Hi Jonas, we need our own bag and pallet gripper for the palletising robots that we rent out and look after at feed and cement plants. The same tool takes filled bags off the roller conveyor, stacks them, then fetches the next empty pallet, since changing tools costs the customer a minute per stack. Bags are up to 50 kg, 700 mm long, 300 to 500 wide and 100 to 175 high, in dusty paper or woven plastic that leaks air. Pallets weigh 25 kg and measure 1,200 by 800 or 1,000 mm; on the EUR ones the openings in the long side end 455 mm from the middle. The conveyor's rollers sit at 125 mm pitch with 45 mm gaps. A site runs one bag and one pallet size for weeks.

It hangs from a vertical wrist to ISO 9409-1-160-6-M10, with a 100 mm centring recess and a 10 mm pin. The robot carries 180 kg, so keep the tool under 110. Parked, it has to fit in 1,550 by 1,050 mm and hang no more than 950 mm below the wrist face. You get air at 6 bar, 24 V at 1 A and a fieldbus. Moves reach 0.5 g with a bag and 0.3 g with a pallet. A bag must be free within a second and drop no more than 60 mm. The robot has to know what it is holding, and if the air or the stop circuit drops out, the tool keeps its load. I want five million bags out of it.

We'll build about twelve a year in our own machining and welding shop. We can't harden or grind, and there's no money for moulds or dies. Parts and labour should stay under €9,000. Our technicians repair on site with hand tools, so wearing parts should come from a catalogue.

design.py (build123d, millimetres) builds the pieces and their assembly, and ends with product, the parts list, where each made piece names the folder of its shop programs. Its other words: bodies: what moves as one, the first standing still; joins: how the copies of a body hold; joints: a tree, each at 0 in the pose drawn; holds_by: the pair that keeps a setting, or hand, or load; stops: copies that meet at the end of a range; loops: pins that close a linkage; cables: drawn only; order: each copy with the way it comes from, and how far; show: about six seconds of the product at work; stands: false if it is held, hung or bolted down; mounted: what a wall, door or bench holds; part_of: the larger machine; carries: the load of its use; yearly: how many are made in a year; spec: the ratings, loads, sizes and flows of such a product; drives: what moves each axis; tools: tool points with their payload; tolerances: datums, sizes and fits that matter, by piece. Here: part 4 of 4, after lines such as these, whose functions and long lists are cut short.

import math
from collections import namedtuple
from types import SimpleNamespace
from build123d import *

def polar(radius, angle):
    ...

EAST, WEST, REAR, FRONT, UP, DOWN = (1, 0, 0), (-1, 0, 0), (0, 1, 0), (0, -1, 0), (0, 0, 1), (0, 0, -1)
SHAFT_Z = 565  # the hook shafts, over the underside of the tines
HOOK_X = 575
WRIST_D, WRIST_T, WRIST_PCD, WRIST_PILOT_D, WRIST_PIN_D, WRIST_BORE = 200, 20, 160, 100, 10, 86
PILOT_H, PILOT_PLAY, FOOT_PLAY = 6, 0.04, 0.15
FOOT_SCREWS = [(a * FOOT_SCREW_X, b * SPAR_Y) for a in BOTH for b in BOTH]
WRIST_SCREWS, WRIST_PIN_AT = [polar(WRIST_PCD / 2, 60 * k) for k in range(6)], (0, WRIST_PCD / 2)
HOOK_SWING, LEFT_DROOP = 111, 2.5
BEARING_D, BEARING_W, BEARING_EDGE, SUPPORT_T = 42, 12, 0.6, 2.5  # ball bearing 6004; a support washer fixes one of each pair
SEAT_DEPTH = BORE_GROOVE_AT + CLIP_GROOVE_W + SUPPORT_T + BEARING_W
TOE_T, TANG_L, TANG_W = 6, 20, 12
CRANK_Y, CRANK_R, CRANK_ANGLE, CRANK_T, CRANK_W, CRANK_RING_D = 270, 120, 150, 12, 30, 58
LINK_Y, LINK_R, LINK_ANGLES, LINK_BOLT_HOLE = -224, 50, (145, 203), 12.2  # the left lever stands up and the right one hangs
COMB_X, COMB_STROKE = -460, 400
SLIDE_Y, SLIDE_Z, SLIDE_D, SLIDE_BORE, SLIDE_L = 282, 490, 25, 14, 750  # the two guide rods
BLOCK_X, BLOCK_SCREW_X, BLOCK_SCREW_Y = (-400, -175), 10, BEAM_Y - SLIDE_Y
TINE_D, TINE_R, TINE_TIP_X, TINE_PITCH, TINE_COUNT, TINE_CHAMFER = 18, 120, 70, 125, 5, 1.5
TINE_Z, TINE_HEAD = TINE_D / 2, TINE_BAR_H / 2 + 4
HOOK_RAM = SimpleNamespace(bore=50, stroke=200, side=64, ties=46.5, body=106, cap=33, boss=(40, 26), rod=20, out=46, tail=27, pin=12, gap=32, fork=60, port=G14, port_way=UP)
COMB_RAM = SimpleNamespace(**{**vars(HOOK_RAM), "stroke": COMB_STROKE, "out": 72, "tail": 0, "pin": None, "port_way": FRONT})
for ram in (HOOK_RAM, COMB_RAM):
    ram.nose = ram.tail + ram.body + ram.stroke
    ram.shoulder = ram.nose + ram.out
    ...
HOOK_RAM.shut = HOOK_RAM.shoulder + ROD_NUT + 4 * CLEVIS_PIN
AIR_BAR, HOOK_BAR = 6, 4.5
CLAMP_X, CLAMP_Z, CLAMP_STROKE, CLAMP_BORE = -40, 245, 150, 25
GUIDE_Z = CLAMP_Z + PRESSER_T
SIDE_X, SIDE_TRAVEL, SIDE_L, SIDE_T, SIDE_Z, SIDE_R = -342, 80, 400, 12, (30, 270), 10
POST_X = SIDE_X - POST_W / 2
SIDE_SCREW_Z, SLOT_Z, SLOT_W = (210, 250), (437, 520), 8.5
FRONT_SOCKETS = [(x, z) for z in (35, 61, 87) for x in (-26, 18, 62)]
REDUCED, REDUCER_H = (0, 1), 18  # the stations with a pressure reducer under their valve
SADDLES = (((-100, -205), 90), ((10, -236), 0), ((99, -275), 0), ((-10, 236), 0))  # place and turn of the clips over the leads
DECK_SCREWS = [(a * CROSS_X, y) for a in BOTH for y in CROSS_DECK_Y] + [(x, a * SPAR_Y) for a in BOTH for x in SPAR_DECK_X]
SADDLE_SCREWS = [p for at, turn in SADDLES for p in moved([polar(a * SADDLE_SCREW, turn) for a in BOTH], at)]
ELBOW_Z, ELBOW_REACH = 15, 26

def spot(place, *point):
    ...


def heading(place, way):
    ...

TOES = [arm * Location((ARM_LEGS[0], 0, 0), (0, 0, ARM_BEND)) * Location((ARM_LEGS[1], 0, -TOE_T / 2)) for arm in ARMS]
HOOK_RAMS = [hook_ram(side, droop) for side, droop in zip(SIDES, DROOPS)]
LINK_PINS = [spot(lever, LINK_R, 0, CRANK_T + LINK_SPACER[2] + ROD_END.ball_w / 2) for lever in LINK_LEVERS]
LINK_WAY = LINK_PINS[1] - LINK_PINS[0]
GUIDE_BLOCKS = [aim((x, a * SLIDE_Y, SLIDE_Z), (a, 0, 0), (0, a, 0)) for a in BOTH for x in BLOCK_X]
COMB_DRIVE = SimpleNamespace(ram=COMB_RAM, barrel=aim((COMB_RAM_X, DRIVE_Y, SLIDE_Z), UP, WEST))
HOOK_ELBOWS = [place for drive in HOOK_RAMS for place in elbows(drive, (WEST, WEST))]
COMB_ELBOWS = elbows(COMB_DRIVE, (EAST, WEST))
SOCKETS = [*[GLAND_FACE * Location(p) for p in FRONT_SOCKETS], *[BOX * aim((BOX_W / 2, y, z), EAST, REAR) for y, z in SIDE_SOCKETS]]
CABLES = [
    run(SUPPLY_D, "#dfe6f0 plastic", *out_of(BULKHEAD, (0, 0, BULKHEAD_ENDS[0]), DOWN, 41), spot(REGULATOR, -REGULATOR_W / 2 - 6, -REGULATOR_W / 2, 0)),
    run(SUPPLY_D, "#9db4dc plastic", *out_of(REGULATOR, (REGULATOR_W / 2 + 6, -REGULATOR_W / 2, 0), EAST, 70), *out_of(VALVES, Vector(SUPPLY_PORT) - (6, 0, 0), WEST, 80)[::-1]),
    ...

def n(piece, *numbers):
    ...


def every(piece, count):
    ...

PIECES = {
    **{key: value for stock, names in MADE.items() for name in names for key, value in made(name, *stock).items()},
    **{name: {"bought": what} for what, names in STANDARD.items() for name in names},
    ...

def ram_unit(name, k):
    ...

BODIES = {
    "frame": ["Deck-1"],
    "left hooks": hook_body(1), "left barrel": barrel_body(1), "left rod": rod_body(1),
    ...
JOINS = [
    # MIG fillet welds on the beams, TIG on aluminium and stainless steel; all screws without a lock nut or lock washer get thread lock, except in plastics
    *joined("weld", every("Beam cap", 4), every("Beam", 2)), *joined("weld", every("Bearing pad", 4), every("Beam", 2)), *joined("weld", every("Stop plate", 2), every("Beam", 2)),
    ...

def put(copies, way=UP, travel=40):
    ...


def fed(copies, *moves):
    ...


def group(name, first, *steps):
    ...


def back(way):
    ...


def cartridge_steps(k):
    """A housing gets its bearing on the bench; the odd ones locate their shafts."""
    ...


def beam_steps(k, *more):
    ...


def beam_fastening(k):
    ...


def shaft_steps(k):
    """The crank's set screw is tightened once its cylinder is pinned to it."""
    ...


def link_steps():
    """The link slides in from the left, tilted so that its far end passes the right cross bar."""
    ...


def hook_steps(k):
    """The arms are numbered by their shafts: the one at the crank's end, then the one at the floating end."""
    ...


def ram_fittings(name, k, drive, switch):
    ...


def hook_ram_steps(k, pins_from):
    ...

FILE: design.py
def block_steps(k):
    way = heading(GUIDE_BLOCKS[k - 1], UP)
    return [
        group(f"guide block {k}", f"Guide block-{k}", put(f"Ball bushing-{k}", way, 60), put(f"Bushing circlip-{2 * k - 1}", back(way), 20), put(f"Bushing circlip-{2 * k}", way, 20)),
        put(f"@guide block {k}", DOWN), put(n("Guide block screw", 2 * k - 1, 2 * k), DOWN),
    ]


def wrist_screw_steps(k):
    x, y = WRIST_SCREWS[k - 1]
    return [group(f"wrist screw {k}", f"Wrist screw-{k}", put(f"Wrist lock washer-{k}", UP, 45)), fed(f"@wrist screw {k}", (0, 0, -40), (x, y, 0))]


def column_screw_steps(k):
    """It comes in from the side, over the clamp plate."""
    x, y = (math.copysign(1, v) for v in FOOT_SCREWS[k - 1])
    way_out = (0, 0, -85), (15 * x, 0, 0), (0, 0, -135), (0, 480 * y, 0)
    return [group(f"column screw {k}", f"Column screw-{k}", put(f"Column washer-{k}", UP, 90)), fed(f"@column screw {k}", *way_out)]


FRONT_COUNT = len(FRONT_SOCKETS)
ORDER = [
    {"put": every("Spar", 2)},
    put("Cross bar-1", WEST), put(n("Spar screw", 1, 2, 3, 4), WEST, 60), put("Cross bar-2", EAST), put(n("Spar screw", 5, 6, 7, 8), EAST, 60),
    put("Deck-1"), put(every("Deck screw", len(DECK_SCREWS))),
    put("Clamp hanger-1", DOWN, 80), put(every("Hanger screw", 4), FRONT),
    *[group(f"hook lug {k}", f"Hook lug-{k}", put(f"Hook lug bush-{k}", FRONT), put(n("Hook lug dowel", 2 * k - 1, 2 * k), DOWN)) for k in (1, 2)],
    put("@hook lug 1"), put("@hook lug 2"), put(every("Hook lug screw", 6), DOWN),
    put(n("Beam dowel", 1, 2), FRONT), put(n("Beam dowel", 3, 4), REAR),
    # Both shafts are pressed into the front beam's bearings on the bench; the rear beam goes on bare, and its bearings are drawn on by the shafts' end threads
    *[cartridge_steps(k) for k in (1, 2, 3, 4)], *shaft_steps(1), *shaft_steps(2),
    beam_steps(1, put("Buffer shim-1"), put("Buffer-1"), put("@cartridge 1", FRONT, 70), put("@cartridge 2", FRONT, 70), put("@shaft 1", REAR, 130), put("@shaft 2", REAR, 130)),
    beam_steps(2, put("Buffer-2")), *beam_fastening(1), *beam_fastening(2), put("@cartridge 3", REAR, 130), put("@cartridge 4", REAR, 130),
    *link_steps(),
    group(
        "comb cylinder", ram_unit("Comb", 1), put("Cylinder plate-1", WEST, 130), put("Cylinder plate-2", EAST),
        put(n("Comb cylinder screw", 1, 2, 3, 4), WEST), put(n("Comb cylinder screw", 5, 6, 7, 8), EAST), *ram_fittings("Comb", 1, COMB_DRIVE, 5), put("Rod coupler-1", WEST),
    ),
    put("@comb cylinder", DOWN, 160), put(every("Cylinder plate screw", 4)),
    put(n("Check valve", 3, 4), DOWN), put(n("Check valve screw", 5, 6, 7, 8), DOWN),
    group(
        "clamp", ["Clamp cylinder-1", "Clamp yoke-1"], put(every("Clamp flow control", 2), EAST), put(n("Cylinder switch", 7, 8), REAR),
        put("Clamp plate-1", DOWN), put("Clamp facing-1", DOWN), put(every("Clamp plate screw, thread lock", 4), DOWN), put("Bag sensor-1"), put(every("Bag sensor screw", 2), DOWN),
    ),
    put("@clamp", DOWN, 260), put(every("Clamp cylinder screw", 4), FRONT),
    put("Width bracket-1", DOWN, 60), put("Width bracket-2", DOWN, 60), put(every("Width bracket screw", 6)),
    group("side plate", "Side plate-1", put(every("Plate post", 2), WEST), put(every("Side plate washer", 4), EAST), put(every("Side plate screw", 4), EAST)),
    put("@side plate", DOWN, 300), put(n("Width washer", 1, 2), FRONT), put(n("Width screw", 1, 2), FRONT), put(n("Width washer", 3, 4), REAR), put(n("Width screw", 3, 4), REAR),
    *[step for k in (1, 2, 3, 4) for step in block_steps(k)], put(every("Guide rod", 2), WEST, SLIDE_L),
    group(
        "comb", "Tine bar-1", put(every("Tine", TINE_COUNT), DOWN, 70), put(every("Tine screw", TINE_COUNT), WEST, 50), put(every("Tine nut", TINE_COUNT), EAST, 20),
        put("Tie bar-1", WEST), put(every("U-bolt", TINE_COUNT), EAST), put(every("U-bolt nut", 2 * TINE_COUNT), WEST, 20),
        put(every("Comb hanger", 2)), put(every("Comb hanger screw", 4), DOWN, 80), put("Drive post-1", WEST), put(every("Drive post screw", 4), WEST, 50),
    ),
    put("@comb", WEST, 60), put(n("Rod clamp screw", 1, 2), FRONT, 50), put(n("Rod clamp screw", 3, 4), REAR, 50), put("Coupler nut-1", WEST, 20),
    *hook_ram_steps(1, FRONT), *hook_ram_steps(2, REAR),
    *[step for k in (2, 4, 1, 3) for step in hook_steps(k)],
    put(["Valve manifold-1", *every("Pressure reducer", len(REDUCED)), *every("Solenoid valve", 4), "Pressure switch-1"], UP, 100),
    put(every("Manifold screw", 4), UP, 80), put(every("Silencer", 2), REAR, 15), put("Air reservoir-1"),
    put(n("Check valve", 1, 2)), put(n("Check valve screw", 1, 2, 3, 4)),
    group("regulator", ["Regulator-1", "Regulator knob-1", "Filter bowl-1"], put("Gauge-1", FRONT), put("Regulator bracket-1", REAR, 80), put(every("Regulator screw", 2), REAR)),
    group("inlet", "Inlet bracket-1", put("Robot receptacle-1"), put("Receptacle nut-1", DOWN), put("Air inlet-1", REAR), put("Air inlet nut-1", FRONT)),
    put("@regulator"), put("@inlet"), put(every("Bracket screw", 4), UP, 20), put("Main plug-1", UP, 20), put("Robot plug-1", DOWN, 20),
    group(
        "sensors", "Sensor bracket-1", put(["Pallet sensor-1", "Stack sensor-1"]), put(["Pallet sensor nut-1", "Stack sensor nut-1"], DOWN), put("Angled plug-1"),
    ),
    put("@sensors", UP, 60), put(every("Sensor bracket screw", 2)),
    group(
        "box", "Box-1", put(every("Clinch nut", 6), REAR, 10), put(n("Clinch nut", 7, 8), EAST, 10), put(n("Clinch nut", 9, 10), WEST, 10),
        put(n("Socket", *range(FRONT_COUNT + 1, len(SOCKETS) + 1)), EAST), put(n("Socket nut", *range(FRONT_COUNT + 1, len(SOCKETS) + 1)), WEST, 20),
    ),
    put("@box"), put(every("Box screw", 4), UP, 20), put("DIN rail-1", UP, 30), put(every("Rail screw", 2), UP, 20),
    put("IO module-1", UP, 140), put(["Fuse terminal-2", "Terminal-2"], UP, 140), put(["Fuse terminal-1", *n("Terminal", 1, 3)], UP, 140), put(every("Rail end bracket", 2), UP, 140),
    group(
        "gland plate", "Gland plate-1", put([*every("Socket", FRONT_COUNT), "Cable gland-1"], FRONT), put([*every("Socket nut", FRONT_COUNT), "Gland nut-1"], REAR, 20),
        put("Gland gasket-1", REAR), put(every("Gland spacer", 6), REAR, 10),
    ),
    put("@gland plate", FRONT), put(every("Gland plate screw", 6), FRONT, 20),
    group("lid", "Box lid-1", put("Lid gasket-1", DOWN), put("Signal lamp-1", UP, 50), put("Lamp nut-1", DOWN, 50)),
    put("@lid", UP, 60), put(n("Lid screw", 1, 2), WEST, 20), put(n("Lid screw", 3, 4), EAST, 20),
    put(every("Plug", FRONT_COUNT), FRONT, 15), put(n("Plug", *range(FRONT_COUNT + 1, len(SOCKETS) + 1)), EAST, 15), put("Plug-13", UP, 15),
    put(every("Cable saddle", len(SADDLES)), UP, 280), put(every("Saddle screw", len(SADDLE_SCREWS)), UP, 280),
    # The column is screwed to the robot's wrist alone; the robot then sets it into the deck, and four screws go in from below
    group(
        "column", "Column foot-1", put("Column tube-1"), put("Wrist flange-1"), put("Wrist pin-1"), put("Foot pin-1", DOWN),
        *[step for k in range(1, len(WRIST_SCREWS) + 1) for step in wrist_screw_steps(k)],
    ),
    fed("@column", (0, 0, 20), (25, 10, 0), (0, 0, 220)), *[step for k in range(1, len(FOOT_SCREWS) + 1) for step in column_screw_steps(k)],
]


def ram_joints(name, drive, swivel):
    """The barrel swivels on its lug and the rod slides in it."""
    # The swivel has no stop of its own: its range is what the linkage gives it, rounded outward
    return [
        {"name": f"{name} swivel", "type": "hinge", "on": "frame", "moves": f"{name} barrel", "at": list(drive.barrel.position), "axis": list(REAR), "range": swivel},
        {"name": f"{name} stroke", "type": "slide", "on": f"{name} barrel", "moves": f"{name} rod", "at": list(drive.eye.position), "axis": list(heading(drive.barrel, EAST)),
         "range": [round(-drive.out, 2), round(drive.ram.stroke - drive.out, 2)]},
    ]

def air_flow(elbow, drive, end):
    """From a flow control's mouth into the room before the piston."""
    start, way = drive.ram.ends[end]
    room = Vector(start, 0, 0.4 * drive.ram.bore) - Vector(way) * 10
    return {"of": "air", "bar": AIR_BAR, "in": list(spot(elbow, ELBOW_REACH - 14, 0, ELBOW_Z)), "out": list(spot(drive.barrel, *room)), "bore": 3.5}


def force(bore, rod=0, bar=AIR_BAR):
    return round(bar / 10 * math.pi / 4 * (bore**2 - rod**2))


def right_turn(left_turn):
    """How far the link turns the right shaft."""
    pin = Vector(polar(LINK_R, LINK_ANGLES[0] - left_turn)) - (2 * HOOK_X, 0)
    spread = math.acos((LINK_R**2 + pin.length**2 - LINK_WAY.length**2) / (2 * LINK_R * pin.length))
    return round(math.degrees(math.atan2(pin.Y, pin.X) + spread) - LINK_ANGLES[1], 2)


HOOKS_OPEN, HOOKS_GRIP = HOOK_SWING - LEFT_DROOP, 78 - LEFT_DROOP
HOOK_TORQUE, COMB_FORCE = round(force(HOOK_RAM.bore, bar=HOOK_BAR) * CRANK_R / 1000), force(COMB_RAM.bore, COMB_RAM.rod)
BAG_KG, PALLET_KG, GRAMS = 50, 25, 101400
BAG_AT = (-140, 0, TINE_Z + TINE_D / 2)

product = {
    "name": "Bag and pallet gripper",
    "yearly": 12,
    "part_of": "palletising robot",
    "stands": False,
    "mounted": ["Wrist flange-1"],
    "pieces": PIECES,
    "bodies": BODIES,
    "joins": JOINS,
    "joints": [
        {"name": "left hooks", "type": "hinge", "on": "frame", "moves": "left hooks", "at": [-HOOK_X, 0, SHAFT_Z], "axis": list(REAR), "range": [0, HOOKS_OPEN]},
        {"name": "right hooks", "type": "hinge", "on": "frame", "moves": "right hooks", "at": [HOOK_X, 0, SHAFT_Z], "axis": list(FRONT), "range": [0, right_turn(HOOKS_OPEN)]},
        {"name": "link", "type": "hinge", "on": "left hooks", "moves": "link", "at": list(LINK_PINS[0]), "axis": list(FRONT), "range": [0, math.floor(HOOKS_OPEN)]},  # rounded outward
        {"name": "comb", "type": "slide", "on": "frame", "moves": "comb", "at": [BLOCK_X[0], 0, SLIDE_Z], "axis": list(WEST), "range": [0, COMB_STROKE]},
        {"name": "clamp", "type": "slide", "on": "frame", "moves": "clamp", "at": [CLAMP_X, 0, GUIDE_Z], "axis": list(DOWN), "range": [0, CLAMP_STROKE]},
        {"name": "bag width", "type": "slide", "on": "frame", "moves": "side plate", "at": [POST_X, 0, SLOT_Z[0]], "axis": list(EAST), "range": [0, SIDE_TRAVEL],
         "holds_by": ["Width washer-1", "Width bracket-1"]},
        *ram_joints("left", HOOK_RAMS[0], [-1, 6]), *ram_joints("right", HOOK_RAMS[1], [-7, 1]),
    ],
    "loops": [
        *[{"between": [f"{side} rod", f"{side} hooks"], "at": list(drive.eye.position), "axis": list(REAR)} for side, drive in zip(("left", "right"), HOOK_RAMS)],
        {"between": ["link", "right hooks"], "at": list(LINK_PINS[1]), "axis": list(REAR)},
    ],
    "stops": [  # the hooks' open end is the pistons' own cushions; at a buffer a piston has some millimetres left
        {"joint": "left hooks", "at": 0, "between": ["Crank-1", "Buffer-1"]},
        {"joint": "right hooks", "at": 0, "between": ["Crank-2", "Buffer-2"]},
        {"joint": "comb", "at": 0, "between": ["Comb piston rod-1", "Comb cylinder rear cap-1"]},
        {"joint": "comb", "at": COMB_STROKE, "between": ["Comb piston rod-1", "Comb cylinder front cap-1"]},
        {"joint": "clamp", "at": 0, "between": ["Clamp yoke-1", "Clamp cylinder-1"]},
        {"joint": "clamp", "at": CLAMP_STROKE, "between": ["Clamp yoke-1", "Clamp cylinder-1"]},
        *[{"joint": "bag width", "at": at, "between": ["Width screw-1", "Width bracket-1"]} for at in (0, SIDE_TRAVEL)],
    ],
    "drives": [
        *[{"joint": f"{side} hooks", "by": [f"Hook cylinder barrel-{k}", f"Hook piston rod-{k}"], "rated": HOOK_TORQUE, "peak": HOOK_TORQUE, "speed": 70} for k, side in ((1, "left"), (2, "right"))],
        {"joint": "comb", "by": ["Comb cylinder barrel-1", "Comb piston rod-1"], "rated": COMB_FORCE, "peak": COMB_FORCE, "speed": 600},
        {"joint": "clamp", "by": ["Clamp cylinder-1", "Clamp yoke-1"], "rated": force(CLAMP_BORE), "peak": force(CLAMP_BORE), "speed": 400},
    ],
    "tools": [
        {"on": "Tine-3", "at": list(BAG_AT), "payload_kg": BAG_KG},
        *[{"on": f"Hook toe-{k + 1}", "at": list(spot(toe, 33, 56, TOE_T / 2)), "payload_kg": PALLET_KG / 4} for k, toe in enumerate(TOES)],
    ],
    "carries": [
        {"on": every("Tine", TINE_COUNT), "newtons": 10 * BAG_KG + force(CLAMP_BORE)},  # the bag and the clamp's full push
        {"on": every("Hook toe", 4), "newtons": 10 * PALLET_KG},
    ],
    "cables": CABLES,
    "order": ORDER,
    "tolerances": {
        "Bearing housing": {"general": "ISO 2768-mK", "features": [{"at": [BEARING_D / 2, 0, BEARING_W / 2 - SEAT_DEPTH], "size": "H7", "ra": 0.8}]},
        "Wrist flange": {"general": "ISO 2768-mK", "features": [{"at": [(WRIST_PILOT_D - PILOT_PLAY) / 2, 0, WRIST_T + PILOT_H / 2], "size": "js7"}]},
        "together": [["Deck", "Column foot"], ["Deck", "Hook lug"]],
    },
    "show": [
        {"move": {"comb": COMB_STROKE}, "seconds": 0.7},
        {"move": {"comb": 0}, "seconds": 0.7},
        {"move": {"clamp": CLAMP_STROKE - 30}, "seconds": 0.5},
        {"move": {"clamp": 0}, "seconds": 0.4},
        {"move": {"comb": COMB_STROKE}, "seconds": 0.7},
        {"move": {"comb": 0}, "seconds": 0.7},
        {"move": {"left hooks": HOOKS_OPEN}, "seconds": 1.6},
        {"move": {"left hooks": HOOKS_GRIP}, "seconds": 0.6},
        {"move": {"left hooks": 0}, "seconds": 1.1},
    ],
    "spec": {
        "grams": GRAMS, "size": [1400, 910, None], "volts": 24, "watts": 12, "mates": [["Wrist flange-1", f"PCD {WRIST_PCD}"]],
        "flows": [air_flow(HOOK_ELBOWS[0], HOOK_RAMS[0], 0), air_flow(HOOK_ELBOWS[2], HOOK_RAMS[1], 0), air_flow(COMB_ELBOWS[1], COMB_DRIVE, 1)],
    },
}
